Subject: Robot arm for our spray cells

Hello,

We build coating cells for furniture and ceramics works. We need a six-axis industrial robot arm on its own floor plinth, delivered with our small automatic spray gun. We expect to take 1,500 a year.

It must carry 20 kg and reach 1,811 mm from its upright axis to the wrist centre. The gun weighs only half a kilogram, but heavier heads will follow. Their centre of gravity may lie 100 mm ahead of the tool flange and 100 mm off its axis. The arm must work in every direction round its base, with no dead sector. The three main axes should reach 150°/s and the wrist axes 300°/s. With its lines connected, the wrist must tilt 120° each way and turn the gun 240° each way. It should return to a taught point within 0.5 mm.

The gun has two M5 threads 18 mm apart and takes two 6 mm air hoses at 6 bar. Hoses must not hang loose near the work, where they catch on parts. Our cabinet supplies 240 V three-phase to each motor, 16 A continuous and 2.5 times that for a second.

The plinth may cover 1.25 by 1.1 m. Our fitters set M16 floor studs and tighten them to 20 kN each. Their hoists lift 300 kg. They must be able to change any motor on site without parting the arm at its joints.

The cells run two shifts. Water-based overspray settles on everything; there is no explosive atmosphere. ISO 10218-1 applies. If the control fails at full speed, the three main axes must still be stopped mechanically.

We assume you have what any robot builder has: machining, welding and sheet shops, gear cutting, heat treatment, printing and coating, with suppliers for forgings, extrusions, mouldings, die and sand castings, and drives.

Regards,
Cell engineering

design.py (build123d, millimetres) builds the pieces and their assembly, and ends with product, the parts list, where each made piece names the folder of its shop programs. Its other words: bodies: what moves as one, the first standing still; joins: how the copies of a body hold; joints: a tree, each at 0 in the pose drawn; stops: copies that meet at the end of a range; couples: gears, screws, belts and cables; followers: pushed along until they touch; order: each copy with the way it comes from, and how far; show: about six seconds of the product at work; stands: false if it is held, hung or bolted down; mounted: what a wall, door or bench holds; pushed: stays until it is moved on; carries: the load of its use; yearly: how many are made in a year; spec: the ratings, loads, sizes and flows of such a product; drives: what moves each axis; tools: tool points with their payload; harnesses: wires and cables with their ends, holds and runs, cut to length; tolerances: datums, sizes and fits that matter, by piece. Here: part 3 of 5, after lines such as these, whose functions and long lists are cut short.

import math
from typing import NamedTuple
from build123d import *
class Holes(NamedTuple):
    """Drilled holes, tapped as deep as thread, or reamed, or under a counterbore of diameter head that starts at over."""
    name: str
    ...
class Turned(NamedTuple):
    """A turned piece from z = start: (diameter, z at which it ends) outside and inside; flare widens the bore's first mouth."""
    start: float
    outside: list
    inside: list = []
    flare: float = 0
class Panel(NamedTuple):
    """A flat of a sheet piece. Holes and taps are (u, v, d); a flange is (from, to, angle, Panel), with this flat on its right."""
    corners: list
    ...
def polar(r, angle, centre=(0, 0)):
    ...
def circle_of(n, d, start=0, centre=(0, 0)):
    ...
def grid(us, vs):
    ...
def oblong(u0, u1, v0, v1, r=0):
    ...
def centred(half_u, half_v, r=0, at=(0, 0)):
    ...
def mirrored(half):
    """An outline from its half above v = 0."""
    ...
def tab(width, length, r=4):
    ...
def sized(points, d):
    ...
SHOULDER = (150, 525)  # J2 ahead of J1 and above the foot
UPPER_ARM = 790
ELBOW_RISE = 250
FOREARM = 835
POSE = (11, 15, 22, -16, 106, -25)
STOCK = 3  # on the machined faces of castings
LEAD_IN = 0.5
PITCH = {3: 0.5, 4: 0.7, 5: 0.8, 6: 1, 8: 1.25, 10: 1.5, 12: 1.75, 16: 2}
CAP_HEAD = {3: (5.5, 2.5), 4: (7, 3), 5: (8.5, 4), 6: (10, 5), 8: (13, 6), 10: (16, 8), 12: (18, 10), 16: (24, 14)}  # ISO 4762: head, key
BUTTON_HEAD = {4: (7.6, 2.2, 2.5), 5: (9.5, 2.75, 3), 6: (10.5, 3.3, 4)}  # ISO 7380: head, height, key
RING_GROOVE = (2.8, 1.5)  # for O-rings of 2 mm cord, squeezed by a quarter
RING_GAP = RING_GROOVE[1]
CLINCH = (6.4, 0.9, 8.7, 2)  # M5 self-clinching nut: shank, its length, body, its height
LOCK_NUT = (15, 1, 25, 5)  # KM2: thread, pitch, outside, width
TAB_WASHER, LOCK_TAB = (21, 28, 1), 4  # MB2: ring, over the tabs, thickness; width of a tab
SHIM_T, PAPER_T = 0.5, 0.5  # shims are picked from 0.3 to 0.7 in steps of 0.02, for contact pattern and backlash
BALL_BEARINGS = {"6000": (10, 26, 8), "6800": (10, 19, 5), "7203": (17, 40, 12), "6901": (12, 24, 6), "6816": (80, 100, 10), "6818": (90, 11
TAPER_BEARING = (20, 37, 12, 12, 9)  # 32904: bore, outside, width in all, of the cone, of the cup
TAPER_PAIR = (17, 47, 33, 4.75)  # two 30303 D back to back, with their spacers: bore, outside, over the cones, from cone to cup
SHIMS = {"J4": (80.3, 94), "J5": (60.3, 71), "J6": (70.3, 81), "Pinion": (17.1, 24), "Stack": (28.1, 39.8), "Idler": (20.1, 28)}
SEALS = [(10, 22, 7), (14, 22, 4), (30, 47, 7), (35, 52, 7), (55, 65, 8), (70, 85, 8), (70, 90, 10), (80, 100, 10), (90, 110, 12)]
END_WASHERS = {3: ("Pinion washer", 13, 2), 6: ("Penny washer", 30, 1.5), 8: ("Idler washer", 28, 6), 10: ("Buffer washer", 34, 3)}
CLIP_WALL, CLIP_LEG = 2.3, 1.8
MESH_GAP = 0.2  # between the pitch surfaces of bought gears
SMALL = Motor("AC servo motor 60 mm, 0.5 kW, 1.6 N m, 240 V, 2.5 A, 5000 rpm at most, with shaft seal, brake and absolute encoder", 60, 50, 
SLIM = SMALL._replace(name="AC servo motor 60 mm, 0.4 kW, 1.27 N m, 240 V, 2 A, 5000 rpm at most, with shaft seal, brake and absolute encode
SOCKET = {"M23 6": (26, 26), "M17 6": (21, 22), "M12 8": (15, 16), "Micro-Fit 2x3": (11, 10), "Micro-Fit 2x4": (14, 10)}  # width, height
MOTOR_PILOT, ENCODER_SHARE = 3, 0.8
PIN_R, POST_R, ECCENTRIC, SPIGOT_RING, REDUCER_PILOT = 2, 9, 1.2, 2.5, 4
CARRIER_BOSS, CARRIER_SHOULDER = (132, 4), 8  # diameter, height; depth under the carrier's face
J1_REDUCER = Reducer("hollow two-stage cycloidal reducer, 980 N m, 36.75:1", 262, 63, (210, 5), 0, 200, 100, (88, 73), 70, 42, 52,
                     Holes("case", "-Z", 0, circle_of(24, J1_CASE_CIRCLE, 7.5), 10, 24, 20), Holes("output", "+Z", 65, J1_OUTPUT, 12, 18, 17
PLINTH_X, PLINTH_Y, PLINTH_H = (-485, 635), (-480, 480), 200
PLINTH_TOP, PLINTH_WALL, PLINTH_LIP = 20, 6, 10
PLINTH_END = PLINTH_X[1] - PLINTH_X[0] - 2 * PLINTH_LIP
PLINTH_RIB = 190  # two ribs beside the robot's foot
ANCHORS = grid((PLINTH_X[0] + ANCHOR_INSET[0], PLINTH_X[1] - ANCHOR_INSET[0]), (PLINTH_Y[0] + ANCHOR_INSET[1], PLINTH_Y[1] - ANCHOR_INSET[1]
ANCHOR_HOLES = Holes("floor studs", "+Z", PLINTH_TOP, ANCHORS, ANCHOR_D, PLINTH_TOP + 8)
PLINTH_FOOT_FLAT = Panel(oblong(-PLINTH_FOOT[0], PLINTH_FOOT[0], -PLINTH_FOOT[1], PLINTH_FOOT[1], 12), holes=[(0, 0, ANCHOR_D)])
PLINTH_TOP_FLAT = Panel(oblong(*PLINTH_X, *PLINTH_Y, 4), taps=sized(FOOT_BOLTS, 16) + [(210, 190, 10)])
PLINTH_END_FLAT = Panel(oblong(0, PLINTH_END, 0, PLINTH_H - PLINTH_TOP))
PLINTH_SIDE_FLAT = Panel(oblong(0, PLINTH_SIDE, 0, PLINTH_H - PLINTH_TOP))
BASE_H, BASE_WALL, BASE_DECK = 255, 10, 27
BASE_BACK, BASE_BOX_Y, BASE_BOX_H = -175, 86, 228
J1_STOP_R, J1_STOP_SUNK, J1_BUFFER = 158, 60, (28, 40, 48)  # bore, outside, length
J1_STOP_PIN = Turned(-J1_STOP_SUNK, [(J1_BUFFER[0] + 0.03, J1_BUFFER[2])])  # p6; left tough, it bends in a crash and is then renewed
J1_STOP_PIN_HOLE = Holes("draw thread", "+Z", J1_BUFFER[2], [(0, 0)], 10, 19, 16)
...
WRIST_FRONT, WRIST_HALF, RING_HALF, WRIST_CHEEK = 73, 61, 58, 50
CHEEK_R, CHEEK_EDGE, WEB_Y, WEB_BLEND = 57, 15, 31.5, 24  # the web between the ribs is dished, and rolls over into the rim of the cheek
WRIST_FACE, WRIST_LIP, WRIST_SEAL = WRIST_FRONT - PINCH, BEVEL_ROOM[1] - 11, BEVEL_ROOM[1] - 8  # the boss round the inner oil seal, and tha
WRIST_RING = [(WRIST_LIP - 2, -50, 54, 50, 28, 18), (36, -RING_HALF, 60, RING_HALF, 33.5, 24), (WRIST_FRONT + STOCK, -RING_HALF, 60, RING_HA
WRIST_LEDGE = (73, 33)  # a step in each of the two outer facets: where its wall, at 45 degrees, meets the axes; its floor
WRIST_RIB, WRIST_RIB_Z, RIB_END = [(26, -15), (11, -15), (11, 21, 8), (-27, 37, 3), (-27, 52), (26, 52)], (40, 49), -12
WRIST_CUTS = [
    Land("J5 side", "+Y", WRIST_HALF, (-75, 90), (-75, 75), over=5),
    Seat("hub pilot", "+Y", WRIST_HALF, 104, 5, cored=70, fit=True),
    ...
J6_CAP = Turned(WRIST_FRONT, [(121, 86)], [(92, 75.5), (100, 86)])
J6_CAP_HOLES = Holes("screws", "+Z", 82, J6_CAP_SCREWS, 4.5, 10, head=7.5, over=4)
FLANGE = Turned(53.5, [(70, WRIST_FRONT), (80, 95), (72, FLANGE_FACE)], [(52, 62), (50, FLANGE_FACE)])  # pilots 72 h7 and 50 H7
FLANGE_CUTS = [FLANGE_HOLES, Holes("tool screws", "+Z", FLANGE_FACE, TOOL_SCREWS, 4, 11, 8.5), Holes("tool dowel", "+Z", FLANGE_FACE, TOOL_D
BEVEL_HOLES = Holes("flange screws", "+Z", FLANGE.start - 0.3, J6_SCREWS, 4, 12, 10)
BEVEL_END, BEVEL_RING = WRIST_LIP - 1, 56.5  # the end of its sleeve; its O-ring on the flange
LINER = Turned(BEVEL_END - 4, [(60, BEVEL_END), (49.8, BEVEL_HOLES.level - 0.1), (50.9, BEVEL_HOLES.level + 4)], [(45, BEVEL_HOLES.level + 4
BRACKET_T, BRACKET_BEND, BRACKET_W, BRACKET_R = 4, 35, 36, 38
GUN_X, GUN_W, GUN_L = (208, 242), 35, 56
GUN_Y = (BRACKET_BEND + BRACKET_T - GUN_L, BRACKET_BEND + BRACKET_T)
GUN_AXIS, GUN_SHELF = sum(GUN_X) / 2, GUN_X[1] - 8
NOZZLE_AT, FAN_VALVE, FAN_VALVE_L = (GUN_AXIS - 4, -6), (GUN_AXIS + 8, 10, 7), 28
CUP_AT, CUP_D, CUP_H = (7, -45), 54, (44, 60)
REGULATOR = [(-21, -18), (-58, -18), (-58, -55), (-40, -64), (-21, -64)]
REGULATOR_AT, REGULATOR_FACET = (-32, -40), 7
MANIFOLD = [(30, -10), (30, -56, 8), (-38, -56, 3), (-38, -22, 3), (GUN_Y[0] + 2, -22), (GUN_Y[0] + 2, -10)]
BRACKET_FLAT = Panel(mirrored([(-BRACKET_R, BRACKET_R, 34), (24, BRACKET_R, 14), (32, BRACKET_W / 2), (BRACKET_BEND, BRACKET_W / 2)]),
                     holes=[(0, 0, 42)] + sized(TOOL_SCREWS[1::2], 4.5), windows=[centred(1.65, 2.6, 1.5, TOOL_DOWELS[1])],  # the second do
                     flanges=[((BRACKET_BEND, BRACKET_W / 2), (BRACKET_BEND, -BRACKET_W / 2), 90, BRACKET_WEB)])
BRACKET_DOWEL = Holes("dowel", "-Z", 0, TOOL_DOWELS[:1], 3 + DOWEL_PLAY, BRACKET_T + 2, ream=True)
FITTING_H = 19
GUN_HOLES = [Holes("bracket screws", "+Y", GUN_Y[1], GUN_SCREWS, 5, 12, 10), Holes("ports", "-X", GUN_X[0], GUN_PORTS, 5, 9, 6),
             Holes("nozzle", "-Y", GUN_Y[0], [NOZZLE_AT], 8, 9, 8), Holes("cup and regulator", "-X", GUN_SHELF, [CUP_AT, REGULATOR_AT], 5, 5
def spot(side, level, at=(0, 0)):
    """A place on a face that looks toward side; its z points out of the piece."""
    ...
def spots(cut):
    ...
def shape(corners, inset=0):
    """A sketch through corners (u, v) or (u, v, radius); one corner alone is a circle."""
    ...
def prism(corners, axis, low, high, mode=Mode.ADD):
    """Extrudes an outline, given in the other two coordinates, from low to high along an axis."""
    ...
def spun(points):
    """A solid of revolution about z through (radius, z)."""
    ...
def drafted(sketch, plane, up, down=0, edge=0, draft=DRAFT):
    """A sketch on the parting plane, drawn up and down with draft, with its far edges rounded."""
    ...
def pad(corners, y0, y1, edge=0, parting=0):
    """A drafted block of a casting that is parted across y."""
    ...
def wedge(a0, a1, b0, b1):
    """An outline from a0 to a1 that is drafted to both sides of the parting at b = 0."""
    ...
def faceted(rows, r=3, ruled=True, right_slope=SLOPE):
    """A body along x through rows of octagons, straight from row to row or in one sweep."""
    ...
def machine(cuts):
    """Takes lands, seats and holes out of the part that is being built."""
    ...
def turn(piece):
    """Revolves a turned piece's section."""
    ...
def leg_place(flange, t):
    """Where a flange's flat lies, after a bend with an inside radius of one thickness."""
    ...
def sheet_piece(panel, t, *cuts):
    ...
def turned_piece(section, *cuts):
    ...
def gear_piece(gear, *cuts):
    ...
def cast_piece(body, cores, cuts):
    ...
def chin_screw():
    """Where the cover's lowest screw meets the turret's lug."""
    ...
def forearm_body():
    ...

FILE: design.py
def forearm_cores():
    half, underside = EQUIPMENT_BOSS
    ribs = [drafted(shape(oblong(x - half, x + half, EQUIPMENT_Y[0] - half, EQUIPMENT_Y[1] + half, half - 1)), Plane.XY.offset(BEAM_H), 0, BEAM_H - underside, edge=3) for x in EQUIPMENT_X]
    with BuildPart() as tube:
        add(faceted(NECK_ROOM, 6))
        prism([(0, 0, 24)], "X", ROOT - 40, 230)
        prism([(-10, 0, 32)], "X", MOUTH, MOUTH + 45)
        add(drafted(shape([(*ROOF_CLIP, ROOF_BOSS[0])]), Plane.XY.offset(BEAM_H), 0, BEAM_H - ROOF_BOSS[1], edge=2), mode=Mode.SUBTRACT)
        add(ribs, mode=Mode.SUBTRACT)
    with BuildPart() as bay:
        prism(BAY, "Z", -BAY_H, BAY_H)
        prism(GEARBOX_PAD, "Y", 40, J5_MOTOR[0] - GEARBOX_FOOT + STOCK, Mode.SUBTRACT)
        add(ribs, mode=Mode.SUBTRACT)
        prism(BAY_RIB, "X", *BAY_RIB_X, Mode.SUBTRACT)
        prism(oblong(51, 116, -BAY_H, 32, 4), "X", BULKHEAD - 5, BEAM_SEAM + 30)  # way for the J6 motor and the drive shaft
    return [tube.part, bay.part]


def make_forearm():
    return cast_piece(forearm_body(), forearm_cores(), FOREARM_CUTS)


def forearm_cover_body():
    with BuildPart() as body:
        add(faceted(LID))
        add(pad(oblong(LID[0][0] + 0.1, LID[-1][0] - 0.1, 0.1 - BEAM_H, BEAM_H - 0.1, 3), BEAM_RIM - STOCK, 150, parting=BEAM_RIM - STOCK), mode=Mode.INTERSECT)
    return body.part


def forearm_cover_cores():
    with BuildPart() as room:
        add(faceted(LID_ROOM))
        for at in LID_SCREWS:
            prism([(*at, LID_BOSS)], "Y", BEAM_RIM - STOCK, BEAM_OUT, Mode.SUBTRACT)
    return [room.part]


def make_forearm_cover():
    return cast_piece(forearm_cover_body(), forearm_cover_cores(), LID_CUTS)


def nose_body():
    with BuildPart() as boss:
        prism([(*J5_AXIS[0], SEAL_BOSS)], "Y", NOSE_IN - STOCK - 1, J5_BEARING_Y)
        prism(wedge(NOSE_IN - STOCK, BEAM_OUT, -80, 80), "X", NOSE_START, FOREARM + NOSE_H, Mode.INTERSECT)
    with BuildPart() as body:
        for rows in (NOSE_FOOT, NOSE_SWEEP, NOSE):
            add(faceted(rows, ruled=rows is not NOSE_SWEEP, right_slope=FLANK_SLOPE))
        add(boss.part)
        prism(wedge(NOSE_START - STOCK + 0.1, FOREARM + NOSE_H - 0.1, -80, 80), "Y", 0, 200, Mode.INTERSECT)
    return body.part


def nose_cores():
    with BuildPart() as core:
        add(spot("+Y", 0, J5_AXIS[0]) * spun([(0, 35), (39, 35), (39, 89), (51, 89), (51, 170), (0, 170)]))
        for at in (J5_WHEEL, J6_WHEEL):
            prism([(*at, 8)], "X", NOSE_START - 25, FOREARM - 20)
    return [core.part]


def make_beam_nose():
    return cast_piece(nose_body(), nose_cores(), NOSE_CUTS)


def wrist_body():
    with BuildPart() as ring:
        add(faceted(WRIST_RING, 14))
        prism(wedge(WRIST_LIP - 1.9, WRIST_FRONT + STOCK - 0.1, -80, 80), "Y", -100, 100, Mode.INTERSECT)
        with BuildPart(mode=Mode.SUBTRACT):
            reach, floor = WRIST_LEDGE
            for side in (-1, 1):
                prism([(10 - reach, 10 * side), (-10, (reach - 10) * side), (-reach, reach * side)], "X", 0, floor + 5)
            prism(wedge(floor, WRIST_FRONT, -80, 80), "Y", -100, 100, Mode.SUBTRACT)
    with BuildPart() as cheek:
        with BuildSketch(Plane.XZ.offset(1 - WEB_Y)):
            SlotCenterPoint((6, 0), (0, 0), 2 * CHEEK_R)
        extrude(amount=WEB_Y - WRIST_HALF - 6)
        fillet(cheek.edges().group_by(Axis.Y)[0], CHEEK_EDGE)
        prism(wedge(0, WRIST_HALF + 4, -80, 80), "X", -80, 80, Mode.INTERSECT)
    with BuildPart() as body:
        add(cheek.part)
        add(ring.part)
        add(drafted(shape(WRIST_RIB), Plane.XY, WRIST_RIB_Z[1], WRIST_RIB_Z[1]))
    return body.part


def wrist_cores():
    between_ribs = mirrored([(-WRIST_HALF, CHEEK_R), (RIB_END, CHEEK_R), (RIB_END, WRIST_RIB_Z[0], 2), (WEB_Y, WRIST_RIB_Z[0], WEB_BLEND)])
    with BuildPart() as core:
        add(spot("+X", 0) * spun([(0, 10), (24, 10), (24, 31), (43.5, 31), (43.5, 105), (0, 105)]))
        prism([(0, 0, 35)], "Y", 39, 90)
        prism(between_ribs, "X", -CHEEK_R, WRIST_LIP)
    return [core.part]


def make_wrist_housing():
    return cast_piece(wrist_body(), wrist_cores(), WRIST_CUTS)


# ---------------------------------------------------------------- motor cover


def cover_body(inset=0):
    with BuildPart() as body:
        add(drafted(shape(COVER_SIDE, inset), Plane.XZ, 0, 260))
        extrude(Plane.YZ * shape(COVER_FRONT, inset), 300, both=True, mode=Mode.INTERSECT)
        fillet([e for e in body.edges() if e.center().Y > 10], COVER_EDGE - inset)
    return body.part


def cover_openings():
    """What the rim leaves free for the turret. Each edge leans 4 degrees or more from the pull of the mould."""
    with BuildPart() as openings:
        prism(oblong(-250, 350, 250, 750), "Y", -20, COVER_RIM)
        prism([(0, SKIRT[0][1]), *[(y + 2, z) for y, z in SKIRT], (0, SKIRT[1][1])], "X", 60, 350)
        prism([(0, 320), (104, 320), (104, J1_MOTOR_Z + 4), (0, J1_MOTOR_Z + 11)], "X", -200, -100)  # for the rear block
        with BuildPart():  # for the J1 motor's pad
            prism([(-200, 0), (-200, 184), (20, 184, 20), (110, 100), (117, 0)], "Z", 320, J1_MOTOR_Z)
            prism([(0, 320), (190, 320), (190, 362), (0, 375)], "X", -200, 200, Mode.INTERSECT)
    return openings.part


def shield_place():
    return spot("-Y", TURRET_RIM + SHIELD_T)


def cover_screws():
    """The places under the heads of the cover's screws."""
    tabs = [shield_place() * leg_place(flange, SHIELD_T) * Pos(*TAB_HOLE, SHIELD_T) for flange in SHIELD_TABS]
    return [place * Pos(0, 0, COVER_WALL) for place in tabs + [chin_screw()]]


def cover_shell():
    with BuildPart() as shell:
        add(cover_body())
        add(cover_body(COVER_WALL), mode=Mode.SUBTRACT)
        add(cover_openings(), mode=Mode.SUBTRACT)
    return shell.part


def make_motor_cover():
    with BuildPart() as cover:
        add(cover_shell())
        with Locations(*cover_screws()):
            Hole(3, 2 * COVER_WALL)
    return cover.part


# ---------------------------------------------------------------- sheet pieces


def box_place():
    return spot("-Y", BOX_Y + BOX_T)


def box_screws():
    return [box_place() * leg_place(wall, BOX_T) * leg_place(wall[3].flanges[0], BOX_T) * Pos(*BOX_FOOT.holes[0][:2], BOX_T) for wall in BOX_FLAT.flanges]


def shield_nuts():
    return [(p.position.X, p.position.Z) for p in box_screws()] + [SHIELD_CLIP]

def shield_flat():
    rim = shape(COVER_SIDE, COVER_WALL + 1.5).vertices()
    top = [(*tuple(rim.sort_by_distance((*p, 0))[0])[:2], COVER_EDGE) for p in [COVER_SIDE[-1], *COVER_TOP[:4]]]
    low = J1_MOTOR_Z + 2 * SHIELD_T
    foot = Panel(tab(56, 28), holes=[(-54 - x, TURRET_RIM - SHIELD_T - y, 5.5) for x, y in SHIELD_FOOT])
    return Panel([(-133, low - 3, 2), *top, (170, 648), (170, 640), (112, 640, 60), (62, 592, 10), (62, low - 3, 2)],
                 holes=sized(SHIELD_SCREWS, 5.5) + [(*SHIELD_WAY, GROMMET[0])], nuts=shield_nuts(),
                 flanges=SHIELD_TABS + [((-54, low), (-110, low), 90, foot)], relief=True)


def make_plinth_top():
    return sheet_piece(PLINTH_TOP_FLAT, PLINTH_TOP, ANCHOR_HOLES)


def make_plinth_foot():
    return sheet_piece(PLINTH_FOOT_FLAT, PLINTH_WALL)


def make_plinth_end():
    return sheet_piece(PLINTH_END_FLAT, PLINTH_WALL)


def make_plinth_side():
    return sheet_piece(PLINTH_SIDE_FLAT, PLINTH_WALL)


def make_connector_plate():
    return sheet_piece(CONNECTOR_FLAT, CONNECTOR_T)


def make_cable_shelf():
    return sheet_piece(SHELF_FLAT, SHIELD_T)


def make_shield():
    return sheet_piece(shield_flat(), SHIELD_T)


def make_cable_box():
    return sheet_piece(BOX_FLAT, BOX_T)


def make_eye_cover():
    return sheet_piece(EYE_COVER_FLAT, COVER_T)


def make_harness_cover():
    return sheet_piece(STRIP_FLAT, COVER_T)


def make_motor_guard():
    return sheet_piece(GUARD_FLAT, PLATE_T)


def make_bearing_retainer():
    return sheet_piece(RETAINER_FLAT, RETAINER_T)


def make_nose_lid():
    return sheet_piece(NOSE_LID_FLAT, NOSE_LID_T)


def make_lid_gasket():
    return sheet_piece(GASKET_FLAT, GASKET_T)


def make_j4_gasket():
    return sheet_piece(J4_GASKET_FLAT, PAPER_T)


def make_j5_gasket():
    return sheet_piece(GEARBOX_GASKET_FLAT, PAPER_T)


def nose_gasket_flat():
    return Panel(gear_plate_outline(), holes=sized(INNER_SCREWS + OUTER_SCREWS + DOWELS, 6.4), windows=[NOSE_WINDOW])


def make_nose_gasket():
    return sheet_piece(nose_gasket_flat(), PAPER_T)


def make_cover_gasket():
    return sheet_piece(COVER_GASKET_FLAT, GASKET_T)


def make_cover_seal():
    return sheet_piece(COVER_SEAL_FLAT, FOAM_T)


def make_cable_tray():
    return sheet_piece(TRAY_FLAT, SHIELD_T)


def make_j4_thrust_plate():
    return sheet_piece(J4_THRUST_FLAT, THRUST_T)


def make_nose_thrust_plate():
    return sheet_piece(NOSE_THRUST_FLAT, THRUST_T)


def shim_flat(name):
    bore, outside = SHIMS[name]
    return Panel([(0, 0, outside / 2)], holes=[(0, 0, bore)])


def make_j4_shim():
    return sheet_piece(shim_flat("J4"), SHIM_T)


def make_j5_shim():
    return sheet_piece(shim_flat("J5"), SHIM_T)


def make_j6_shim():
    return sheet_piece(shim_flat("J6"), SHIM_T)


def washer_blank(screw):
    _, d, t = END_WASHERS[screw]
    return Panel([(0, 0, d / 2)], holes=[(0, 0, 1.1 * screw)]), t


def make_pinion_washer():
    return sheet_piece(*washer_blank(3))


def make_idler_washer():
    return sheet_piece(*washer_blank(IDLER_HOLE.d))


def make_gun_bracket():
    return sheet_piece(BRACKET_FLAT, BRACKET_T, BRACKET_DOWEL)


# ---------------------------------------------------------------- turned, hobbed and milled pieces


def make_cable_pipe():
    return turned_piece(PIPE)


def make_j4_spindle():
    return turned_piece(J4_SPINDLE, J4_SPINDLE_HOLES)


def make_j4_sleeve():
    return turned_piece(J4_SLEEVE, J4_SLEEVE_HOLES)


def make_j4_clamp_ring():
    return turned_piece(J4_CLAMP, J4_CLAMP_HOLES)


def make_j5_hub():
    return turned_piece(J5_HUB, *J5_HUB_CUTS)


def make_j5_clamp_ring():
    return turned_piece(J5_CLAMP, J5_CLAMP_HOLES)


def make_j6_cap():
    return turned_piece(J6_CAP, J6_CAP_HOLES)


def make_tool_flange():
    return turned_piece(FLANGE, *FLANGE_CUTS)


def make_stop_pin():
    return turned_piece(STOP_PIN, STOP_PIN_HOLE)


def make_j1_stop_pin():
    return turned_piece(J1_STOP_PIN, J1_STOP_PIN_HOLE)


def make_stop_bush():
    return turned_piece(STOP_BUSH)


def make_idler_spacer():
    return turned_piece(IDLER_SPACER)


def slit_liner(section):
    bore, end = section.inside[-1]
    with BuildPart() as liner:
        turn(section)
        with BuildSketch(Plane.XY.offset(end)):
            with PolarLocations(bore / 2, SLITS):
                Rectangle(12, SLIT_W)
        extrude(amount=-SLIT_L, mode=Mode.SUBTRACT)
    return liner.part


def make_liner():
    return slit_liner(LINER)


def make_j4_liner():
    return slit_liner(J4_LINER)


def keyed_shaft(section, key_at, *cuts):
    with BuildPart() as shaft:
        turn(section)
        key_seat(*SHAFT_KEY, *key_at)
        machine(cuts)
    return shaft.part


def make_drive_shaft():
    return keyed_shaft(DRIVE_SHAFT, SHAFT_KEY_AT, SHAFT_HOLE)


def make_wheel_shaft():
    return keyed_shaft(WHEEL_SHAFT, WHEEL_KEY_AT)


def make_j1_wheel():
    return gear_piece(J1_WHEEL, J1_WHEEL_HOLES)


def make_j1_pinion():
    return gear_piece(J1_PINION)


def make_spur_pinion():
    return gear_piece(PINION)


def make_spur_wheel():
    return gear_piece(WHEEL)


def make_pinion_wheel():
    return gear_piece(PINION_WHEEL)


def plate_piece(outline, cuts):
    with BuildPart() as plate:
        prism(outline, "Z", 0, MOTOR_PLATE_T)
        machine(cuts)
    return plate.part


def make_motor_plate():
    return plate_piece(MOTOR_PLATE, J5_PLATE_CUTS)


def make_j4_motor_plate():
    return plate_piece(J4_PLATE, J4_PLATE_CUTS)


def make_j1_dog():
    with BuildPart() as dog:
        prism(DOG, "X", -DOG_T / 2, DOG_T / 2)
        machine([DOG_BORE])
    return dog.part


def make_j5_gear_case():
    with BuildPart() as case:
        prism(MOTOR_PLATE, "Z", GEARBOX_FACE, GEARBOX_END)
        machine(GEARBOX_CUTS)
    return case.part


def gear_plate_outline():
    corners = shape([c[:2] for c in PLATE_RECESS], PLATE_PLAY).vertices()
    return [(*tuple(corners.sort_by_distance((y, z, 0))[0])[:2], r) for y, z, r in PLATE_RECESS]


def make_gear_plate():
    with BuildPart() as plate:
        prism(gear_plate_outline(), "X", BEAM_END, PLATE_END)
        machine(GEAR_PLATE_CUTS)
    return plate.part


# ---------------------------------------------------------------- bought parts


def ring(bore, outer, z0, z1):
    return spun([(bore / 2, z0), (outer / 2, z0), (outer / 2, z1), (bore / 2, z1)])


def hexagon(across):
    return circle_of(6, across / math.cos(math.radians(30)))


def spun_piece(section, *cuts):
    with BuildPart() as piece:
        add(spun(section))
        machine(cuts)
    return piece.part


def shank(d, length):
    return [(0, -length), (d / 2 - 0.6 * PITCH[d], -length), (d / 2, 0.6 * PITCH[d] - length), (d / 2, 0)]


def make_cap_screw(d, length):
    head, key = CAP_HEAD[d]
    with BuildPart() as screw:
        add(spun([*shank(d, length), (head / 2, 0), (head / 2, 0.9 * d), (head / 2 - 0.1 * d, d), (0, d)]))
        prism(hexagon(key), "Z", 0.45 * d, d, Mode.SUBTRACT)
    return screw.part


def make_button_screw(d, length):
    head, height, key = BUTTON_HEAD[d]
    with BuildPart() as screw:
        add(spun([*shank(d, length), (head / 2, 0), (head / 2, height, 0.85 * height), (0, height)]))
        prism(hexagon(key), "Z", 0.3 * height, height, Mode.SUBTRACT)
    return screw.part


def make_washer(bore, outer, t):
    with BuildPart() as washer:
        add(ring(bore, outer, 0, t))
    return washer.part


def make_dowel(d, length, *cuts):
    return turned_piece(Turned(0, [(d + 0.01, length)]), *cuts)  # m6


def key_seat(width, length, floor, middle, mode=Mode.SUBTRACT):
    """A round-ended key, or its seat, on the +x side of a shaft."""
    extrude(Plane.YZ.offset(floor) * shape(oblong(-width / 2, width / 2, middle - length / 2, middle + length / 2, width / 2 - 0.01)), width, dir=(1, 0, 0), mode=mode)


def make_key(width, length):
    with BuildPart() as key:
        key_seat(width, length, 0, 0, Mode.ADD)
    return key.part


def make_o_ring(bore, cord):
    with BuildPart() as seal:
        Torus((bore + cord) / 2, cord / 2)
    return seal.part


def make_lock_nut():
    d, _, outside, width = LOCK_NUT
    with BuildPart() as nut:
        add(spun([(d / 2, 0), (TAB_WASHER[0] / 2, 0), (outside / 2, 1), (outside / 2, width), (d / 2, width)]))
        with PolarLocations(outside / 2, 4):
            Box(4, LOCK_TAB, 3 * width, mode=Mode.SUBTRACT)
    return nut.part


def make_tab_washer():
    rim, over, t = TAB_WASHER
    half = LOCK_TAB / 2 - 0.1
    with BuildPart() as washer:
        with BuildSketch():
            Circle(rim / 2)
            with PolarLocations(rim / 2, 12, 360 / 13, 360 * 12 / 13):
                Rectangle(over - rim, 2 * half)
            Circle(LOCK_NUT[0] / 2 + 0.05, mode=Mode.SUBTRACT)
        extrude(amount=t)
        prism([(6, 0), (rim / 2 + t, 0), (rim / 2 + t, 4), (rim / 2, 4), (rim / 2, t), (6, t)], "Y", -half, half)  # in the shaft's slot, and bent into the nut's
    return washer.part


def make_hose_tie():  # the tie and the second one that makes its eye are drawn as one
    with BuildPart() as tie:
        with BuildSketch(Plane.YZ.offset(TIE_X)):
            add([shape(TIE, -TIE_T), shape([TIE_EYE], -TIE_T)])
            add(shape(centred(3, 4, 1, (BEAM_IN - 3, -BEAM_H))))
            add(shape(oblong(BEAM_IN - TIE_TAIL, BEAM_IN + 4, -BEAM_H - TIE_T, -BEAM_H)))
            add([shape(TIE), shape([TIE_EYE])], mode=Mode.SUBTRACT)
        extrude(amount=TIE_W)
    return tie.part


def make_cable_seal():  # its four bores are drawn as one
    bore, seat, length = CABLE_SEAL
    return spun_piece([(bore / 2, 0), (seat / 2 + 0.5, 0, 1), (seat / 2 + 0.5, length, 1), (bore / 2, length)])


def make_coupling():  # its two hubs and the spider between their jaws are drawn as one
    d, length, bore, hub = COUPLING
    with BuildPart() as coupling:
        turn(Turned(0, [(d, length)], [(bore, length)]))
        for start in HUB_STARTS:
            prism(oblong(0, d, -d, d), "Z", start, start + hub, Mode.SUBTRACT)
        machine([COUPLING_HOLES])
    return coupling.part


def make_coupling_shell():
    d, _, bore, hub = COUPLING
    with BuildPart() as shell:
        turn(Turned(0.2, [(d, hub - 0.2)], [(bore, hub - 0.2)]))
        prism(oblong(0.5, d, -d, d), "Z", 0, hub, Mode.INTERSECT)
        machine([SHELL_HOLES])
    return shell.part


def make_clinch_nut():
    neck, length, body, height = CLINCH
    return spun_piece([(2.5, -length), (neck / 2, -length), (neck / 2, 0), (body / 2, 0), (body / 2, height), (2.5, height)])


def make_grommet():
    hole, bore, rim = [d / 2 for d in GROMMET[:3]]
    low, high = -GROMMET[3], SHIELD_T + GROMMET[3]
    return spun_piece([(bore, low, 1), (rim, low, 1), (rim, 0), (hole, 0), (hole, SHIELD_T), (rim, SHIELD_T), (rim, high, 1), (bore, high, 1)])


def make_oil_seal(bore, outer, width):
    r, room = bore / 2, (outer - bore) / 2
    case = [(0.93, 0), (1, 0.1), (1, 0.9), (0.93, 1), (0.74, 1), (0.72, 0.28)]
    lip = [(0.3, 0.28), (0.3, 0.95), (0.23, 0.95), (0, 0.72), (0.205, 0.28), (0.22, 0)]
    return spun_piece([(r + a * room, b * width) for a, b in case] + [(r + a * width, b * width) for a, b in lip])


def make_ball_ring(size, outer):
    """The outer ring is drawn with its row of balls, which runs in the inner ring's raceway."""
    d, od, width = size
    with BuildPart() as race:
        add(ring(d + 0.36 * (od - d), od, 0, width) if outer else ring(d, d + 0.32 * (od - d), 0, width))
        with Locations((0, 0, width / 2)):
            Torus((d + od) / 4, 0.13 * (od - d) - 0.03 * outer, mode=Mode.ADD if outer else Mode.SUBTRACT)
    return race.part


def make_roller_ring(size, outer):
    d, od, width = size
    track, roller, gap = (d + od) / 4 - 0.5, 0.26 * width, 0.125 if outer else -0.125
    rim = (od if outer else d) / 2
    return spun_piece([(rim, 0), (track + gap, 0), (track + gap, width / 2 - roller), (track + gap + roller, width / 2), (track + gap, width / 2 + roller), (track + gap, width), (rim, width)])


def make_taper_ring(outer):
    d, od, width, cone, cup = TAPER_BEARING
    small, large, rib = od / 2 - 3.5, od / 2 - 1.5, d / 2 + 4
    if outer:
        return spun_piece([(small, 0), (od / 2, 0), (od / 2, cup), (large, cup)])
    return spun_piece([(d / 2, width - cone), (small - 0.02, width - cone), (large - 0.02, cup), (rib, width - 1), (rib, width), (d / 2, width)])


def make_taper_pair(outer):
    d, od, width, inset = TAPER_PAIR
    half = [(od / 2, inset), (21, inset), (15.5, 15.25)] if outer else [(d / 2, 0), (13.5, 0), (13.5, 1.5), (20.98, inset), (15.48, 15.25)]
    return spun_piece(half + [(r, width - z) for r, z in half[::-1]])


def make_eye_bolt():  # DIN 580 M10
    with BuildPart() as bolt:
        add(spun([*shank(10, 17), (12.5, 0), (12.5, 3.6), (2.8, 8), (0, 8)]))
        with Locations(Location((0, 0, 22.5), (90, 0, 0))):
            Torus(17.5, 5)
    return bolt.part


def make_buffer(bore, outside, length):
    return spun_piece([(bore / 2 - 0.2, 0), (outside / 2, 0, 1), (outside / 2, length, 2), (bore / 2 - 0.2, length)])


def make_plug():  # DIN 906 M10 x 1
    with BuildPart() as plug:
        turn(Turned(-8, [(10, 0)]))
        prism(hexagon(5), "Z", -4, 0, Mode.SUBTRACT)
    return plug.part


def clip_centre(d):
    """From a P-clip's screw to the middle of its bundle, which runs along y."""
    return Pos(-d / 2 - CLIP_WALL - 5, 0, d / 2 + CLIP_WALL)


def make_clip(d):
    x, _, z = clip_centre(d).position
    with BuildPart() as clip:
        prism([(x, z, z)], "Y", -7, 7)
        prism([(x, -6), (6, -6, 4), (6, 6, 4), (x, 6)], "Z", 0, CLIP_LEG)
        prism([(x, z, d / 2)], "Y", -7, 7, Mode.SUBTRACT)
        Hole(2.65)
    return clip.part


def motor_half(motor):
    return motor.circle / 2 - CAP_HEAD[motor.screw][0] / 2 - 1


def motor_outline(motor):
    return sized(circle_of(8, 2 * motor_half(motor) / math.cos(math.radians(22.5)), 22.5), 3)


def socket_place(motor, k):
    """The mouth of a motor's power (0) or encoder (1) socket; its z is the way the plug comes out."""
    (width, height), (stator, brake, encoder) = SOCKET[motor.plugs[k]], motor.lengths
    z = -stator - (brake + encoder / 2 if k else brake / 2)
    across = (ENCODER_SHARE if k else 1) * motor_half(motor) + height / 2 + 2
    if motor is SLIM:
        return spot("+Y", 6, (across, z)) * Rot(0, 0, 90)
    return spot("+Y", width / 2, (across, z))


def motor_socket(motor, k):
    width, height = SOCKET[motor.plugs[k]]
    mouth = socket_place(motor, k)
    if motor is SLIM:
        extrude(mouth * shape(oblong(-width / 2 - 1, width / 2 + 1, -height / 2, height / 2 + 4, 1)), -12, dir=Plane(mouth).z_dir)
        extrude(mouth * shape(oblong(-width / 2, width / 2, -3.5, 3.5)), -6, dir=Plane(mouth).z_dir, mode=Mode.SUBTRACT)
    else:
        extrude(mouth * shape(oblong(-height / 2 - 4, height / 2, -width / 2, width / 2, 3)), -width, dir=Plane(mouth).z_dir)
        add(mouth * ring(width - 8, width - 4, -9, 0), mode=Mode.SUBTRACT)


def make_motor_stator(motor):
    journal, half = motor.shaft[0] / 2 + 3.05, motor.frame / 2
    with BuildPart() as stator:
        prism(oblong(-half, half, -half, half, motor.screw), "Z", -motor.flange, 0)
        prism(motor_outline(motor), "Z", -motor.lengths[0], -motor.flange)
        turn(Turned(-1, [(motor.pilot - 0.02, MOTOR_PILOT)]))
        room = [(journal, -motor.flange - 4), (half / 2 + 0.5, -motor.flange - 4), (half / 2 + 0.5, 10 - motor.lengths[0]), (journal, 10 - motor.lengths[0])]
        add(spun([(0, MOTOR_PILOT), (journal, MOTOR_PILOT), *room, (journal, -motor.lengths[0]), (0, -motor.lengths[0])]), mode=Mode.SUBTRACT)
        with PolarLocations(motor.circle / 2, 4, 45):
            Hole(0.55 * motor.screw)
    return stator.part


def make_motor_rotor(motor):
    (d, shoulder, end, thread), (stator, brake, encoder) = motor.shaft, motor.lengths
    with BuildPart() as rotor:
        turn(Turned(-stator - brake - 8, [(motor.frame * 0.4, -stator - brake - 6), (d + 6, -stator - 11), (motor.frame * 0.7, -stator - 7), (d + 6, 11 - stator),
                                          (motor.frame / 2, -motor.flange - 5), (d + 6, shoulder), (d, end)]))  # code disc, brake disc, magnets, shaft
        prism(oblong(0, motor.key[1], -motor.key[0] / 2, motor.key[0] / 2), "Z", shoulder + 1, end - 1)
        machine([Holes("end", "+Z", end, [(0, 0)], thread, 3 * thread + 2, 3 * thread + 1)])
    return rotor.part


def make_motor_brake(motor):
    stator, brake, encoder = motor.lengths
    with BuildPart() as case:
        prism(motor_outline(motor), "Z", -stator - brake, -stator)
        motor_socket(motor, 0)
        prism([(0, 0, motor.frame * 0.35 + 1)], "Z", -stator - 11.2, -stator - 6.8, Mode.SUBTRACT)
        Hole(motor.shaft[0] / 2 + 3.05, stator + brake)
    return case.part


def make_motor_encoder(motor):
    front, r = -sum(motor.lengths[:2]), ENCODER_SHARE * motor_half(motor)
    with BuildPart() as cap:
        add(spun([(0, front), (r, front), (r, front - motor.lengths[2], 4), (0, front - motor.lengths[2])]))
        motor_socket(motor, 1)
        prism([(0, 0, motor.frame * 0.2 + 1)], "Z", front - 10, front, Mode.SUBTRACT)
    return cap.part


def reducer_levels(unit):
    """From the rear: the rear plate's inner face, the spur wheels' two faces, the output plate's inner face, the output face."""
    face = unit.width + 2
    return 10 - unit.back, face - 31, face - 24, face - 23, face


def make_reducer_case(unit):
    (spigot, length), bore = unit.spigot, unit.carrier / 2 + 0.1
    rear, spur, *_ = reducer_levels(unit)
    groove = [(spigot / 2 - depth, k * RING_GROOVE[0] / 2 - SPIGOT_RING) for depth, k in ((0, -1), (RING_GROOVE[1], -1), (RING_GROOVE[1], 1), (0, 1))]
    with BuildPart() as case:
        add(spun([(bore, -length), (spigot / 2 - 0.5, -length), (spigot / 2, 0.5 - length), *groove, (spigot / 2, 0), (unit.d / 2, 0), (unit.d / 2, unit.width, 1.5), (bore, unit.width),
                  (bore, unit.width - 6), (bore + 3, unit.width - 9), (bore, unit.width - 12)]))  # with the main bearing's track
        with Locations((0, 0, rear + 1)):
            with PolarLocations(bore, unit.pins):  # ring of pins
                Cylinder(PIN_R, spur - rear - 2, align=(Align.CENTER, Align.CENTER, Align.MIN))
        machine([unit.case_holes])
    return case.part


def reducer_posts(unit):
    return circle_of(3, unit.carrier - 38, 60)

def make_reducer_carrier(unit):
    rear, _, _, plate, face = reducer_levels(unit)
    r, bore = unit.carrier / 2, unit.bores[1] / 2
    with BuildPart() as carrier:
        add(spun([(bore, plate), (r, plate), (r, unit.width - 12), (r + 3, unit.width - 9), (r, unit.width - 6), (r, face), (unit.pilot / 2, face),
                  (unit.pilot / 2, face + REDUCER_PILOT - LEAD_IN), (unit.pilot / 2 - LEAD_IN, face + REDUCER_PILOT), (bore, face + REDUCER_PILOT)]))
        for post in reducer_posts(unit):
            prism([(*post, POST_R)], "Z", rear, plate)
        add(ring(unit.bores[0], unit.carrier, -unit.back, rear))
        if unit.centre_seat:
            add(ring(unit.bores[0], CARRIER_BOSS[0], -CARRIER_BOSS[1], 0))
        machine([unit.output_holes, *unit.centre_seat])
    return carrier.part


def make_reducer_gearing(unit):
    """Three cranks with their spur wheels, and the two lobed discs that they move."""
    rear, spur, spur_end, plate, _ = reducer_levels(unit)
    lobes, crest, thick = unit.pins - 1, unit.carrier / 2 - PIN_R - ECCENTRIC, (spur - rear - 3) / 2
    rim = Wire([Edge.make_three_point_arc(*[polar(crest - 2 * (j != 1), (k + j / 2) * 360 / lobes) for j in range(3)]) for k in range(lobes)])
    with BuildPart() as gearing:
        for side, z in ((1, rear + 1), (-1, rear + 2 + thick)):
            disc = Pos(side * ECCENTRIC, 0) * Face(rim) - [shape([c]) for c in sized(reducer_posts(unit), POST_R + 2 * ECCENTRIC) + [(0, 0, unit.bores[0] / 2)]]
            extrude(Pos(0, 0, z) * disc, thick, dir=(0, 0, 1))
        wheel = unit.crank - unit.sun - MESH_GAP
        with PolarLocations(unit.crank, 3):
            add(spun([(0, rear), (8, rear), (8, spur), (wheel, spur), (wheel, spur_end), (8, spur_end), (8, plate), (0, plate)]))
    return gearing.part


def make_j1_input():
    low, bore = TABLE_LOW - reducer_levels(J1_REDUCER)[2], J1_REDUCER.bores[1]
    journal, _, width = BALL_BEARINGS["6818"]
    sleeve = Turned(low, [(2 * J1_REDUCER.sun, CENTRE_FOOT_Z - 1), (journal + 0.01, CENTRE_FOOT_Z + width), (journal + 6, CENTRE_FOOT_Z + width + 1), (116, J1_WHEEL_Z),
                          (85.98, CENTRE_BEARING_Z), (80.01, CENTRE_BEARING_Z + 10)], [(bore, CENTRE_BEARING_Z + 10)])
    return turned_piece(sleeve, J1_INPUT_HOLES)


def make_input_gear(unit, motor, hub, start, end):
    """A reducer's input gear, in the frame of the motor whose shaft carries it."""
    d, shoulder, tip, thread = motor.shaft
    with BuildPart() as gear:
        turn(Turned(start, [(hub, tip + 4), (2 * unit.sun, end)], [(d + 6.5, shoulder)] * (start < shoulder) + [(d + 0.02, tip + 0.5), (1.1 * thread, end)]))
        prism(oblong(0, motor.key[1] + 0.3, -motor.key[0] / 2, motor.key[0] / 2), "Z", start, tip, Mode.SUBTRACT)
    return gear.part


def make_hypoid_pinion(axis):  # bought hypoid and bevel gears are drawn to their pitch surfaces
    pair = HYPOID[axis]
    with BuildPart() as pinion:
        turn(Turned(HYPOID_THREAD[0], [(LOCK_NUT[0], 1), (TAPER_PAIR[0], pair.bearings + SHIM_T), (PINION_COLLAR, pair.collar), (HYPOID_D + 2, pair.face[0]), (HYPOID_D, pair.face[1])]))
        key_seat(*PINION_KEY, *PINION_KEY_AT)
        prism(oblong(5.8, 9, -LOCK_TAB / 2, LOCK_TAB / 2), "Z", *HYPOID_THREAD, Mode.SUBTRACT)
    return pinion.part


def make_j4_ring_gear():
    back, hub, seat = J4_SLEEVE.outside[-1][1], J4_SPINDLE.start - 0.5, J4_BEARING_X - SHIM_T
    return spun_piece([(J4_PASSAGE / 2, back), (45.02, back), (45.02, J4_GEAR_X, LEAD_IN), (72, J4_GEAR_X), (72, 151), (52, 153), (47, seat), (40.02, seat, LEAD_IN), (40.02, hub), (J4_PASSAGE / 2, hub)],
                      Holes("screws", "-Z", back, J4_SCREWS, 6.6, 16))


def make_j5_ring_gear():
    face, low = J5_WHEEL[0] - HYPOID_D / 2 - MESH_GAP, J5_BEARING_Y + 13 + SHIM_T
    bore = J6_HUB_R + 0.5
    return spun_piece([(bore, 89.3), (30.02, 89.3), (30.02, low), (35.5, low), (35.5, low + 4.5), (45, low + 4.5), (45, face), (33, face), (31, face - 1), (bore, face - 1)], J5_GEAR_HOLES)


def spline(mode=Mode.ADD, end=IDLER_END):
    teeth, root, tip = SPLINE
    prism([polar(d / 2, (k + share) * 360 / teeth) for k in range(teeth) for d, share in ((root, -0.42), (tip, -0.1), (tip, 0.1), (root, 0.42))], "Z", SPLINE_START, end, mode)


def make_j6_ring_gear():
    face, low = J6_WHEEL[0] + HYPOID_D / 2 + MESH_GAP, 89 + SHIM_T
    bore, recess = TAPER_BEARING[0] / 2 + 0.005, END_WASHERS[IDLER_HOLE.d][1] / 2 + 0.5
    hub = [(0, SPLINE_START + 1), (bore, SPLINE_START + 1), (bore, low, LEAD_IN), (J6_HUB_R - 2, low), (J6_HUB_R, low + 2), (J6_HUB_R, face - 7), (22, face + 2)]
    with BuildPart() as gear:
        add(spun([*hub, (26, face + 2), (28, face), (40, face), (40, J6_GEAR_BACK), (recess, J6_GEAR_BACK), (recess, IDLER_END), (0, IDLER_END)]))
        spline(Mode.SUBTRACT)
    return gear.part


def pitch_cone(r, height):
    return [(share * r - MESH_GAP / 2, share * height) for share in (0.84, 1)]


def make_idler_bevel():
    cone, seat, journal = pitch_cone(*BEVEL), J5_HUB.start - SHIM_T, TAPER_BEARING[0] / 2
    with BuildPart() as gear:
        add(spun([(0, cone[0][1]), *cone, (33, 48), (journal + 4, 52), (journal + 4, seat), (journal, seat), (journal, SPLINE_START), (0, SPLINE_START)]))
        spline(end=IDLER_HOLE.level)
        machine([IDLER_HOLE])
    return gear.part


def make_flange_bevel():
    """Its ground sleeve runs in the wrist's inner oil seal, and its skirt holds the O-ring to the flange."""
    cone, seat, face = pitch_cone(*BEVEL[::-1]), WRIST_FRONT - 13 - SHIM_T, BEVEL_HOLES.level
    groove = [(35.02 + depth, BEVEL_RING + k * RING_GROOVE[0] / 2) for depth, k in ((0, 1), (RING_GAP, 1), (RING_GAP, -1), (0, -1))]
    sleeve = [(25, face), (25, BEVEL_END + 2), (25.6, BEVEL_END), (26.7, BEVEL_END), (27.5, BEVEL_END + 2.5), (27.5, cone[0][1])]
    return spun_piece([*sleeve, *cone, (42, 40), (40.5, 50), (40.5, seat), (35.02, seat, LEAD_IN), *groove, (35.02, face)], BEVEL_HOLES)


def make_socket_housing():  # bulkhead housing of size 16B
    half = SOCKET_FLANGE[1] - 10
    with BuildPart() as housing:
        prism(centred(*SOCKET_FLANGE, 4), "Z", 0, 4)
        prism(centred(SOCKET_FLANGE[0], half, 5), "Z", 4, 28)
        prism([(0, 18, 3)], "Y", -half - 5, half + 5)  # pins for the hood's lever
        prism(centred(*SOCKET_WINDOW, 2), "Z", 0, 28, Mode.SUBTRACT)
        with Locations(*SOCKET_SCREWS):
            Hole(2.25)
    return housing.part


def make_socket_insert():
    """A male insert, so that the live cable from the cabinet ends in sockets. The earth blades at its ends make first and break last."""
    with BuildPart() as insert:
        prism(centred(*SOCKET_WINDOW, 2), "Z", 0, 14)
        prism(centred(16, 36, 2), "Z", -INSERT_BACK, 0)
        with BuildSketch(Plane.XY.offset(14)):
            with GridLocations(7, 6.7, 4, 10):
                Circle(1.25)
        extrude(amount=9)
        for y in (-37, 37):
            prism(centred(5, 0.75, at=(0, y)), "Z", 14, 27)
    return insert.part


def make_battery_box():
    with BuildPart() as box:
        prism(oblong(-62, 62, -12, 12, 5), "Z", 0, 3)
        prism(oblong(-50, 50, -21, 21, 5), "Z", 0, 38)
        fillet(box.edges().group_by(Axis.Z)[-1], 3)
        with Locations(*BATTERY_SCREWS):
            Hole(2.25)
    return box.part


def make_fitting():  # push-in fitting M5 for a 6 mm hose
    with BuildPart() as fitting:
        add(spun([*shank(5, 4), (5.9, 0), (5.9, 16.5, 0.6), (4, 16.5), (4, 18), (5.5, 18), (5.5, FITTING_H), (0, FITTING_H)]))
        prism(hexagon(12), "Z", 0, 4)
        Hole(1.25)
        prism([(0, 0, 3.05)], "Z", 3, FITTING_H, Mode.SUBTRACT)
    return fitting.part


def make_air_inlet():  # bulkhead push-in union for a 6 mm hose
    with BuildPart() as union:
        turn(Turned(-INLET_BACK, [(12, 14)]))
        prism(hexagon(14), "Z", 0, 5)
        Hole(3.05)
    return union.part


def make_gun_body():
    with BuildPart() as body:
        prism(oblong(*GUN_X, -GUN_W / 2, GUN_W / 2, 2), "Y", *GUN_Y)
        prism(MANIFOLD, "X", GUN_SHELF, GUN_X[1])
        prism([FAN_VALVE], "Y", GUN_Y[0] - FAN_VALVE_L, GUN_Y[0])
        chamfer(body.edges().group_by(Axis.Y)[0], 1.5)
        machine(GUN_HOLES)
    return body.part


def make_gun_nozzle():
    return turned_piece(Turned(-7, [(8, 0), (20, 10), (14, 20), (9, 38), (6, 46)], [(1.5, 46)]))


def make_gun_cup():
    r = CUP_D / 2
    return spun_piece([*shank(5, 3.8), (r, 0, 3), (r, CUP_H[0], 3), (0.68 * r, CUP_H[0]), (0.68 * r, CUP_H[1], 3), (0, CUP_H[1])])


def make_gun_regulator():
    with BuildPart() as regulator:
        prism(REGULATOR, "X", GUN_X[0], GUN_SHELF)
        chamfer(regulator.edges().group_by(Axis.X)[-1], REGULATOR_FACET)
        chamfer(regulator.edges().group_by(Axis.X)[0], 1.5)
        add(spot("-X", GUN_SHELF, REGULATOR_AT) * spun([*shank(5, 3.8), (0, 0)]))
    return regulator.part


# ---------------------------------------------------------------- assembly, joint by joint
# Cap screws are of class 12.9. All screws but those for earth have a locking patch, which also closes the tapped holes that reach a gear room or the wrist motors' bay.
# J1 to J3 and the J5 gear case run in grease, J4 and the wrist in oil; each has a plug to fill and one to drain.
# Shims under each hypoid and bevel gear set its mesh. The paper gaskets are oil-proof.

BASE = Pos(0, 0, PLINTH_H) * Rot(0, 0, -90)
TURRET = BASE * Rot(0, 0, POSE[0])
DOG_PIVOT = TURRET * Pos(DOG_X, 0, DOG_Z)
ARM = TURRET * Pos(SHOULDER[0], 0, SHOULDER[1]) * Rot(0, POSE[1], 0)
ELBOW = ARM * Pos(0, 0, UPPER_ARM) * Rot(0, POSE[2], 0)
BEAM = ELBOW * Pos(0, 0, ELBOW_RISE) * Rot(POSE[3], 0, 0)
WRIST = BEAM * Pos(FOREARM, 0, 0) * Rot(0, POSE[4], 0)
TOOL = WRIST * Rot(POSE[5], 0, 0)

PLACES, BODIES, JOINS, SHAFTS, COUPLES, MOTORS = {}, {"base": []}, [], [], [], {}


def point(frame, *at):
    return list((frame * Pos(*at)).position)


def way(frame, *along):
    return list((frame * Pos(*along)).position - frame.position)


def lifted(places, by):
    return [place * Pos(0, 0, by) for place in places]


def on(frame, cuts, name, lift=0):
    """The mouths of the holes of that name."""
    return [frame * place for cut in cuts if cut.name == name for place in lifted(spots(cut), lift)]


def step(names, place, travel):
    """One step of the order: the pieces come in along the z of place, from below if travel is negative."""
    return {"put": names, "from": way(place, 0, 0, math.copysign(1, travel)), "travel": abs(travel)}


def path(done, frame, *moves):
    """The same step by several straight moves, given from the piece's place outward."""
    return {"put": done["put"], "path": [way(frame, *move) for move in moves]}


def copies(body, name, *places):
    known = PLACES.setdefault(name, [])
    names = [f"{name}-{len(known) + k + 1}" for k in range(len(places))]
    known += places
    BODIES.setdefault(body, []).extend(names)
    return names


def last(name):
    return f"{name}-{len(PLACES[name])}"


def fit(body, name, place, travel=0, along=None):
    names = copies(body, name, place)
    return step(names, along or place, travel) if travel else {"put": names}


def group(name, place, travel, *steps):
    return [{"group": name, "steps": list(steps)}, step([f"@{name}"], place, travel)]


def led_group(name, frame, moves, *steps):
    return [{"group": name, "steps": list(steps)}, path({"put": [f"@{name}"]}, frame, *moves)]


def screws(body, places, d, length, kind="Cap screw"):
    return step(copies(body, f"{kind} M{d}x{length}", *places), places[0], length + 8)


def bolts(body, frame, holes, d, length):
    return screws(body, [frame * place for place in spots(holes)], d, length)


def pressed(body, name, place, into, travel):
    done = fit(body, name, place, travel)
    JOINS.append([last(name), into, "press"])
    return done


def seal(body, size, place, into, travel):
    return pressed(body, "Oil seal {}x{}x{}".format(*next(s for s in SEALS if s[:2] == size)), place, into, travel)


def bearing(name, outer, inner, place, travel):
    return step(copies(outer, f"{name} outer ring", place) + copies(inner, f"{name} inner ring", place), place, travel)


def o_ring(body, bore, place, cord=2):
    return {"put": copies(body, f"O-ring {bore:g}x{cord:g}", place), "in_place": "opened"}


def face_ring(body, outside, face):
    """An O-ring in the corner of a recess, under the face that squeezes it."""
    return fit(body, f"O-ring {outside - 4:g}x2", face * Pos(0, 0, -RING_GAP / 2), 12)


def plugs(body, frame, cuts):
    return [fit(body, "Plug", place, 20) for place in on(frame, cuts, "plug")]


def earth_screw(body, place, travel=16):
    """The lock washer bites through the paint; the lug lies between it and the head."""
    return [fit(body, "Earth lock washer", place, travel), fit(body, "Earth screw", place * Pos(0, 0, 2), travel)]


def spigot_ring(body, unit, place):
    return o_ring(body, unit.spigot[0] - 2 * RING_GROOVE[1], place * Pos(0, 0, -SPIGOT_RING))


def clip(body, d, place, length):  # hung on its screw here, and tightened once the harness lies in it
    return [fit(body, f"P-clip {d}", place, 12), screws(body, lifted([place], CLIP_LEG), 5, length, "Button screw")]


def key(body, size, shaft, floor, middle):
    place = shaft * Pos(floor, 0, middle)
    return fit(body, f"Key {size[0]}x{size[0]}x{size[1]}", place, size[0] + 1, place * Rot(0, 90, 0))


def end_screw(body, place, d, length):
    washer, _, t = END_WASHERS[d]
    return [fit(body, washer, place, 8), screws(body, lifted([place], t), d, length)]


def shaft(name, link, place):
    SHAFTS.append({"name": name, "type": "hinge", "on": link, "moves": name, "at": point(place, 0, 0, 0), "axis": way(place, 0, 0, 1)})
    return place


def couple(follows, drive, ratio, between, unit=False):
    COUPLES.append({"follows": follows, "drive": drive, "ratio": ratio, "between": between, **({"unit": True} if unit else {})})


def motor(axis, name, link, place, turned=0):
    rotor = shaft(f"{axis} rotor", link, place * Rot(0, 0, turned))
    MOTORS[axis] = copies(link, f"{name} stator", place) + copies(f"{axis} rotor", f"{name} rotor", rotor)
    return {"put": MOTORS[axis] + copies(link, f"{name} brake", place) + copies(link, f"{name} encoder", place)}


def pinion_motor(axis, name, link, place, turned):
    """A 60 mm motor with its pinion, screwed to a plate."""
    pinion = place * Rot(0, 0, turned) * Pos(0, 0, SMALL.shaft[1])
    return [face_ring(link, SMALL.pilot, place * spot("-Z", MOTOR_PILOT)),
            *group(f"{axis} motor", place, -40, motor(axis, name, link, place, turned), fit(f"{axis} rotor", "Spur pinion", pinion, 20),
                   *end_screw(f"{axis} rotor", pinion * Pos(0, 0, PINION.width), 3, 8)),
            screws(link, [place * spot("-Z", -SMALL.flange, at) for at in circle_of(4, SMALL.circle, 45)], SMALL.screw, 14)]


def pinion_wheel(axis):
    body, floor, end = f"{axis} pinion", PLACES[f"{axis} hypoid pinion"][0], -PINION_WHEEL.blank.outside[-1][1]
    face = floor * spot("-Z", end)
    return [fit(body, "Pinion wheel", floor * Pos(0, 0, end), -30), fit(body, "Tab washer", face, 12), fit(body, "Lock nut", face * Pos(0, 0, TAB_WASHER[2]), 12)]


def thrust_plate(link, name, face, holes):
    return [fit(link, name, face * Pos(0, 0, -THRUST_T), -35), screws(link, [face * spot("-Z", -THRUST_T, at) for at in holes], 4, 16)]


def motor_plate(link, name, place, dowels):
    return [fit(link, name, place), *[pressed(link, "Dowel 4x14", place * Pos(*at, MOTOR_PLATE_T - 7), last(name), 12) for at in dowels]]


def hypoid_pinion(axis, link, seat, turned=0):
    """A hypoid pinion with its matched bearings: two steep taper rollers at J4, two and two angular contact bearings at J5 and J6, back to back."""
    body, floor, length = f"{axis} pinion", seat * Rot(0, 0, turned), HYPOID[axis].bearings
    width = BALL_BEARINGS["7203"][2]
    stack = [("Taper pair", 0)] if axis == "J4" else [("Bearing 7203", z) for z in range(length - width, -1, -width)]
    return group(body, floor, -125, fit(body, f"{axis} hypoid pinion", shaft(body, link, floor)), fit(body, "Pinion shim", floor * Pos(0, 0, length), -80),
                 *[bearing(name, link, body, floor * Pos(0, 0, z), -80) for name, z in stack], key(body, PINION_KEY, floor, *PINION_KEY_AT))


def fit_plinth():
    floor = BASE * Pos(0, 0, -PLINTH_H)
    x0, y0, y1 = PLINTH_X[0] + PLINTH_LIP, PLINTH_Y[0] + PLINTH_LIP + PLINTH_WALL, PLINTH_Y[1] - PLINTH_LIP
    top = fit("base", "Plinth top", BASE * Pos(0, 0, -PLINTH_TOP))
    ends = copies("base", "Plinth end", *[floor * spot("-Y", y, (x0, 0)) for y in (y0, y1)])
    sides = copies("base", "Plinth side", *[floor * spot("+X", x, (y0, 0)) for x in (x0, -PLINTH_RIB, PLINTH_RIB - PLINTH_WALL, x0 + PLINTH_END - PLINTH_WALL)])
    feet = copies("base", "Plinth foot", *[floor * Pos(*at) for at in ANCHORS])
    JOINS.extend([foot, wall, "weld"] for foot, corner in zip(feet, grid(sides[::3], ends)) for wall in corner)
    JOINS.extend([wall, "Plinth top-1", "weld"] for wall in ends + sides)
    JOINS.extend([side, end, "weld"] for side in sides for end in ends)
    return [top, step(ends, BASE, -30), step(sides, BASE, -200), step(feet, BASE, -20)]


def fit_base():
    j1, j1_case = BASE * spot("-Z", TABLE_LOW), TURRET * spot("-Z", TABLE_LOW)
    unit = group("J1 reducer", BASE, 140,
                 {"put": copies("turret", "J1 reducer case", j1_case) + copies("base", "J1 reducer carrier", j1) + copies("base", "J1 reducer gearing", j1)},
                 spigot_ring("turret", J1_REDUCER, j1))
    stop = on(BASE, BASE_CUTS, "stop pin")[0]
    return [*group("base", BASE, 40, fit("base", "Base", BASE), pressed("base", "J1 stop pin", stop, "Base-1", J1_STOP_SUNK + 10),
                   pressed("base", "J1 buffer", stop, "J1 stop pin-1", J1_BUFFER[2] + 10),
                   fit("base", "Cable pipe", BASE, 20), face_ring("base", 84, BASE * Pos(0, 0, BASE_H - REDUCER_PILOT)) | {"travel": 140},
                   *unit, bolts("base", BASE, BASE_OUTPUT, 12, 40)),
            step(copies("base", "Washer M16", *on(BASE, BASE_CUTS, "foot bolts")), BASE, 10), screws("base", on(BASE, BASE_CUTS, "foot bolts", 3), 16, 40)]


def fit_panel():
    """The connector panel is wired while it is held off."""
    plate, outside = BASE * spot("+X", BASE_BACK - CONNECTOR_T), BASE * spot("-X", BASE_BACK - CONNECTOR_T)
    sockets, battery, shelf = [outside * Pos(y, -z) for y, z in SOCKETS], outside * Pos(0, -BATTERY_Z), plate * Pos(0, 0, CONNECTOR_T)
    ledge = shelf * leg_place(SHELF_FLAT.flanges[0], SHIELD_T)
    panel = group("connector panel", outside, 100,
                  fit("base", "Connector plate", plate),
                  *[step(copies("base", "Socket housing", place) + copies("base", "Socket insert", place), place, 20) for place in sockets],
                  screws("base", [place * Pos(*at, 4) for place in sockets for at in SOCKET_SCREWS], 4, 8),
                  fit("base", "Battery box", battery, 20), screws("base", [battery * Pos(*at, 3) for at in BATTERY_SCREWS], 4, 8),
                  fit("base", "Cable shelf", shelf, 20), screws("base", [shelf * Pos(*at, SHIELD_T) for at in SHELF_SCREWS], 5, 8, "Button screw"),
                  pressed("base", "Clinch nut", ledge * spot("-Z", 0, SHELF_CLIP), "Cable shelf-1", 8), *clip("base", 30, ledge * Pos(*SHELF_CLIP, SHIELD_T) * Rot(0, 0, 90), 8),
                  *[done for at in EARTH_STUDS for done in earth_screw("base", shelf * Pos(*at))],
                  step(copies("base", "Air inlet", *[outside * Pos(y, -z) for y, z in AIR_INLETS]), outside, 25))
    return [*earth_screw("base", on(BASE, BASE_CUTS, "earth screw")[0], 30), *panel, screws("base", on(BASE, BASE_CUTS, "connector plate screws", CONNECTOR_T), 6, 16)]
